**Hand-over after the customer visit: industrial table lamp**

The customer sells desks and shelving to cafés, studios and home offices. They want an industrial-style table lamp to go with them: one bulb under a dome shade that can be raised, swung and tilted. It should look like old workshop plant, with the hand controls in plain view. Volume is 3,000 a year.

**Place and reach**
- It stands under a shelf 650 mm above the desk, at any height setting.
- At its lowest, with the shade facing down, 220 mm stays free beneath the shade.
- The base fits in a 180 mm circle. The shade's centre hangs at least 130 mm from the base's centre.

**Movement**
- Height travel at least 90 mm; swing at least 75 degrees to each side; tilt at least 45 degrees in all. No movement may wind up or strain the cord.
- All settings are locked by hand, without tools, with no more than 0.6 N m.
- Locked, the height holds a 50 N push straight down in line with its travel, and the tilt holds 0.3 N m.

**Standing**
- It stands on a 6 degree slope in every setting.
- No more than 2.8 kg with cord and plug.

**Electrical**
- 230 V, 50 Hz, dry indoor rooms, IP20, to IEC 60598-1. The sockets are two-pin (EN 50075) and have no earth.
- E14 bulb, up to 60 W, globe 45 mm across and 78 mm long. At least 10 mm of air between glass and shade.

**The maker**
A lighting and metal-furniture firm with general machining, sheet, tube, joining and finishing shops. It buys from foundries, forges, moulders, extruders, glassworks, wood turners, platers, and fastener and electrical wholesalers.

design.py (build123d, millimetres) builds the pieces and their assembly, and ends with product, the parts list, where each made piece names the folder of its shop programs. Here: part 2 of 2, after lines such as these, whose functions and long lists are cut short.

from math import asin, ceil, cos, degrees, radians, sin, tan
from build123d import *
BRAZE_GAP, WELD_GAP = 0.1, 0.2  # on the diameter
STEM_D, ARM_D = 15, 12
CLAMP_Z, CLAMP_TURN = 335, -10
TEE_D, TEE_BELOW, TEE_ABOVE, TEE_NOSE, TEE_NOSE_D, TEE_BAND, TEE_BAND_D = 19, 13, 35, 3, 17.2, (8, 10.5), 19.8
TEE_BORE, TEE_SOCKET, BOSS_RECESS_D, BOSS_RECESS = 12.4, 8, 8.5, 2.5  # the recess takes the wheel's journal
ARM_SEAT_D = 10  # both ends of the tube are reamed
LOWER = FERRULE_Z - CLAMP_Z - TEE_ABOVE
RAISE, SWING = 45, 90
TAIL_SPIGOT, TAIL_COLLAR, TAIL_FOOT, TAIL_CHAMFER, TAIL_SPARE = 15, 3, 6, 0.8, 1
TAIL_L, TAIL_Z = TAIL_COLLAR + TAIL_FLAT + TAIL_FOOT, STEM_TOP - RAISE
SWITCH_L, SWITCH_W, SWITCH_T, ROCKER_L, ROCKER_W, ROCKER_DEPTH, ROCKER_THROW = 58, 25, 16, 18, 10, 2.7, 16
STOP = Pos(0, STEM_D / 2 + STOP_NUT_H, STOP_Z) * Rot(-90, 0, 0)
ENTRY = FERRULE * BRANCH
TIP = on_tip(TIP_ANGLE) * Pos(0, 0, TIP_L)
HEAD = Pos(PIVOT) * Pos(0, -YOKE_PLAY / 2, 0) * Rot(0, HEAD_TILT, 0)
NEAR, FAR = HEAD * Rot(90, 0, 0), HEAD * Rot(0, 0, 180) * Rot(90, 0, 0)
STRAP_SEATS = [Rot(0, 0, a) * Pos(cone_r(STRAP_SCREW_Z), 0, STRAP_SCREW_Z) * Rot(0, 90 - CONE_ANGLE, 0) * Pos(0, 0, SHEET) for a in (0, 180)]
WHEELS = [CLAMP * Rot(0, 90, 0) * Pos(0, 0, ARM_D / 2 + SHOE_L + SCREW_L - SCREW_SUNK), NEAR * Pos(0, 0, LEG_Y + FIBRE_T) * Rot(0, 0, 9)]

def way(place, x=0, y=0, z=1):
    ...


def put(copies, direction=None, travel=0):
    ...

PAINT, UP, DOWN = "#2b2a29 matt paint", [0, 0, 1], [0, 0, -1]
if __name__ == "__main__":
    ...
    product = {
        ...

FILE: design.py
        "order": [
            {"group": "stem", "steps": [put("Stem-1"), put("Stem foot-1", DOWN, 20), put("Tee-1", UP, 15), put("Stop nut-1", way(STOP), 10), put("Stem nipple, thread lock-1", DOWN, 20)]},
            {"group": "arm", "steps": [put("Arm-1"), put("Ferrule-1", DOWN, 190), put("Yoke-1", way(TIP), 10), put("Tail plug-1", DOWN, 20),
                                       put("Entry sleeve-1", way(ENTRY), 20), put("Entry grip-1", way(ENTRY), 10), put("Tip bushing-1", way(TIP), 10)]},
            {"group": "socket", "steps": [put("Lampholder-1"), put("Holder nipple-1", way(HEAD), 10), put("Holder strap-1", way(HEAD), 50), put("Lock washer-2", way(HEAD), 20),
                                          put("Holder nut-1", way(HEAD), 20), put("Heat sleeve-1", way(HEAD), 30), put("Cord grip-1", way(HEAD), 10)]},
            *[{"group": f"wheel {k}", "steps": [put(f"Wheel screw-{k}"), put(f"Valve wheel-{k}", way(WHEELS[k - 1]), 20)]} for k in (1, 2)],
            # The head stays on the bench until the yoke and both pivots have shut its fibre washers in
            {"group": "head", "steps": [put("Neck-1"), put("Pivot nut-1", way(NEAR), 12), put("Pivot nut-2", way(FAR), 12),
                                        put("Dome-1", way(HEAD, z=-1), 10), put("Neck grommet-1", way(HEAD), 10), put("@socket", way(HEAD, z=-1), 160),
                                        *[put(f"{name}-{k}", way(HEAD * seat), 10) for k, seat in enumerate(STRAP_SEATS, 1) for name in ("Strap washer", "Strap screw, thread lock")],
                                        put("Friction washer-1", way(NEAR), 10), put("Friction washer-2", way(FAR), 10), put("@arm", way(TIP, z=-1), 70),
                                        put("Wave washer-1", way(FAR), 10), put("Pivot screw, thread lock-1", way(FAR), 15),
                                        put("Friction washer-3", way(NEAR), 10), put("@wheel 2", way(NEAR), 15)]},
            put("Weight-1"), put("Base shell-1", UP, 80), put("@stem", UP, 50), put("Stem washer-1", DOWN, 50), put("Lock washer-1", DOWN, 50), put("Stem nut-1", DOWN, 50),
            put("Pad-1", DOWN, 10), put("@head", UP, 220), put("Stop screw, thread lock-1", way(STOP), 15), put("Clamp shoe-1", way(WHEELS[0]), 15), put("@wheel 1", way(WHEELS[0]), 15),
            put("Bulb-1", way(HEAD, z=-1), 100),
            # The lamp's cord is pushed up the bare arm, its sleeve, grip and bushing are slid on after it, and the socket is wired before it goes in
            put(["Cord switch-1", "Switch rocker-1"], UP, 30), put(["Plug-1", "Plug pin-1", "Plug pin-2"], UP, 30),
        ],
        "show": [
            {"move": {"switch": ROCKER_THROW}, "seconds": 0.3}, {"light": True, "seconds": 0.5},
            {"move": {"clamp": 180}, "seconds": 0.6}, {"move": {"lift.slide": -LOWER + 10}, "seconds": 0.8},
            {"move": {"lift.slide": RAISE - 10, "lift.turn": 25}, "seconds": 1.3}, {"move": {"clamp": 0}, "seconds": 0.6},
            {"move": {"lock": 90}, "seconds": 0.5}, {"move": {"tilt": 35}, "seconds": 1}, {"move": {"lock": 0}, "seconds": 0.5},
        ],
        "tolerances": {
            "Arm": {"general": "ISO 2768-mK", "datums": [[ARM_D / 2, 0, CLAMP_Z], [(ARM_D + ARM_SEAT_D) / 4, 0, TAIL_Z]],
                    "features": [{"at": [ARM_SEAT_D / 2, 0, TAIL_Z + TAIL_SPIGOT / 2], "size": "H9"}]},
            "Tee": {"datums": [[0, TEE_BORE / 2 + 1, TEE_ABOVE], [0, TEE_BORE / 2, TEE_ABOVE / 2]], "features": [{"at": [0, TEE_BORE / 2, TEE_ABOVE / 2], "size": "H9"}]},
            "Tail plug": {"general": "ISO 2768-mK", "datums": [[ARM_D / 2 - 0.5, 0, 0], [0, -ARM_D / 2, -TAIL_L / 2]],
                          "features": [{"at": [(ARM_SEAT_D - BRAZE_GAP) / 2, 0, TAIL_SPIGOT / 2], "size": "h9"}]},
        },
        "spec": {"size": [None, None, 530], "volts": 230, "watts": 60, "ip": 20,
                 "loads": [{"on": "Ferrule-1", "newtons": 50, "way": DOWN}, {"joint": "tilt", "newton_metres": 0.3}]},
    }
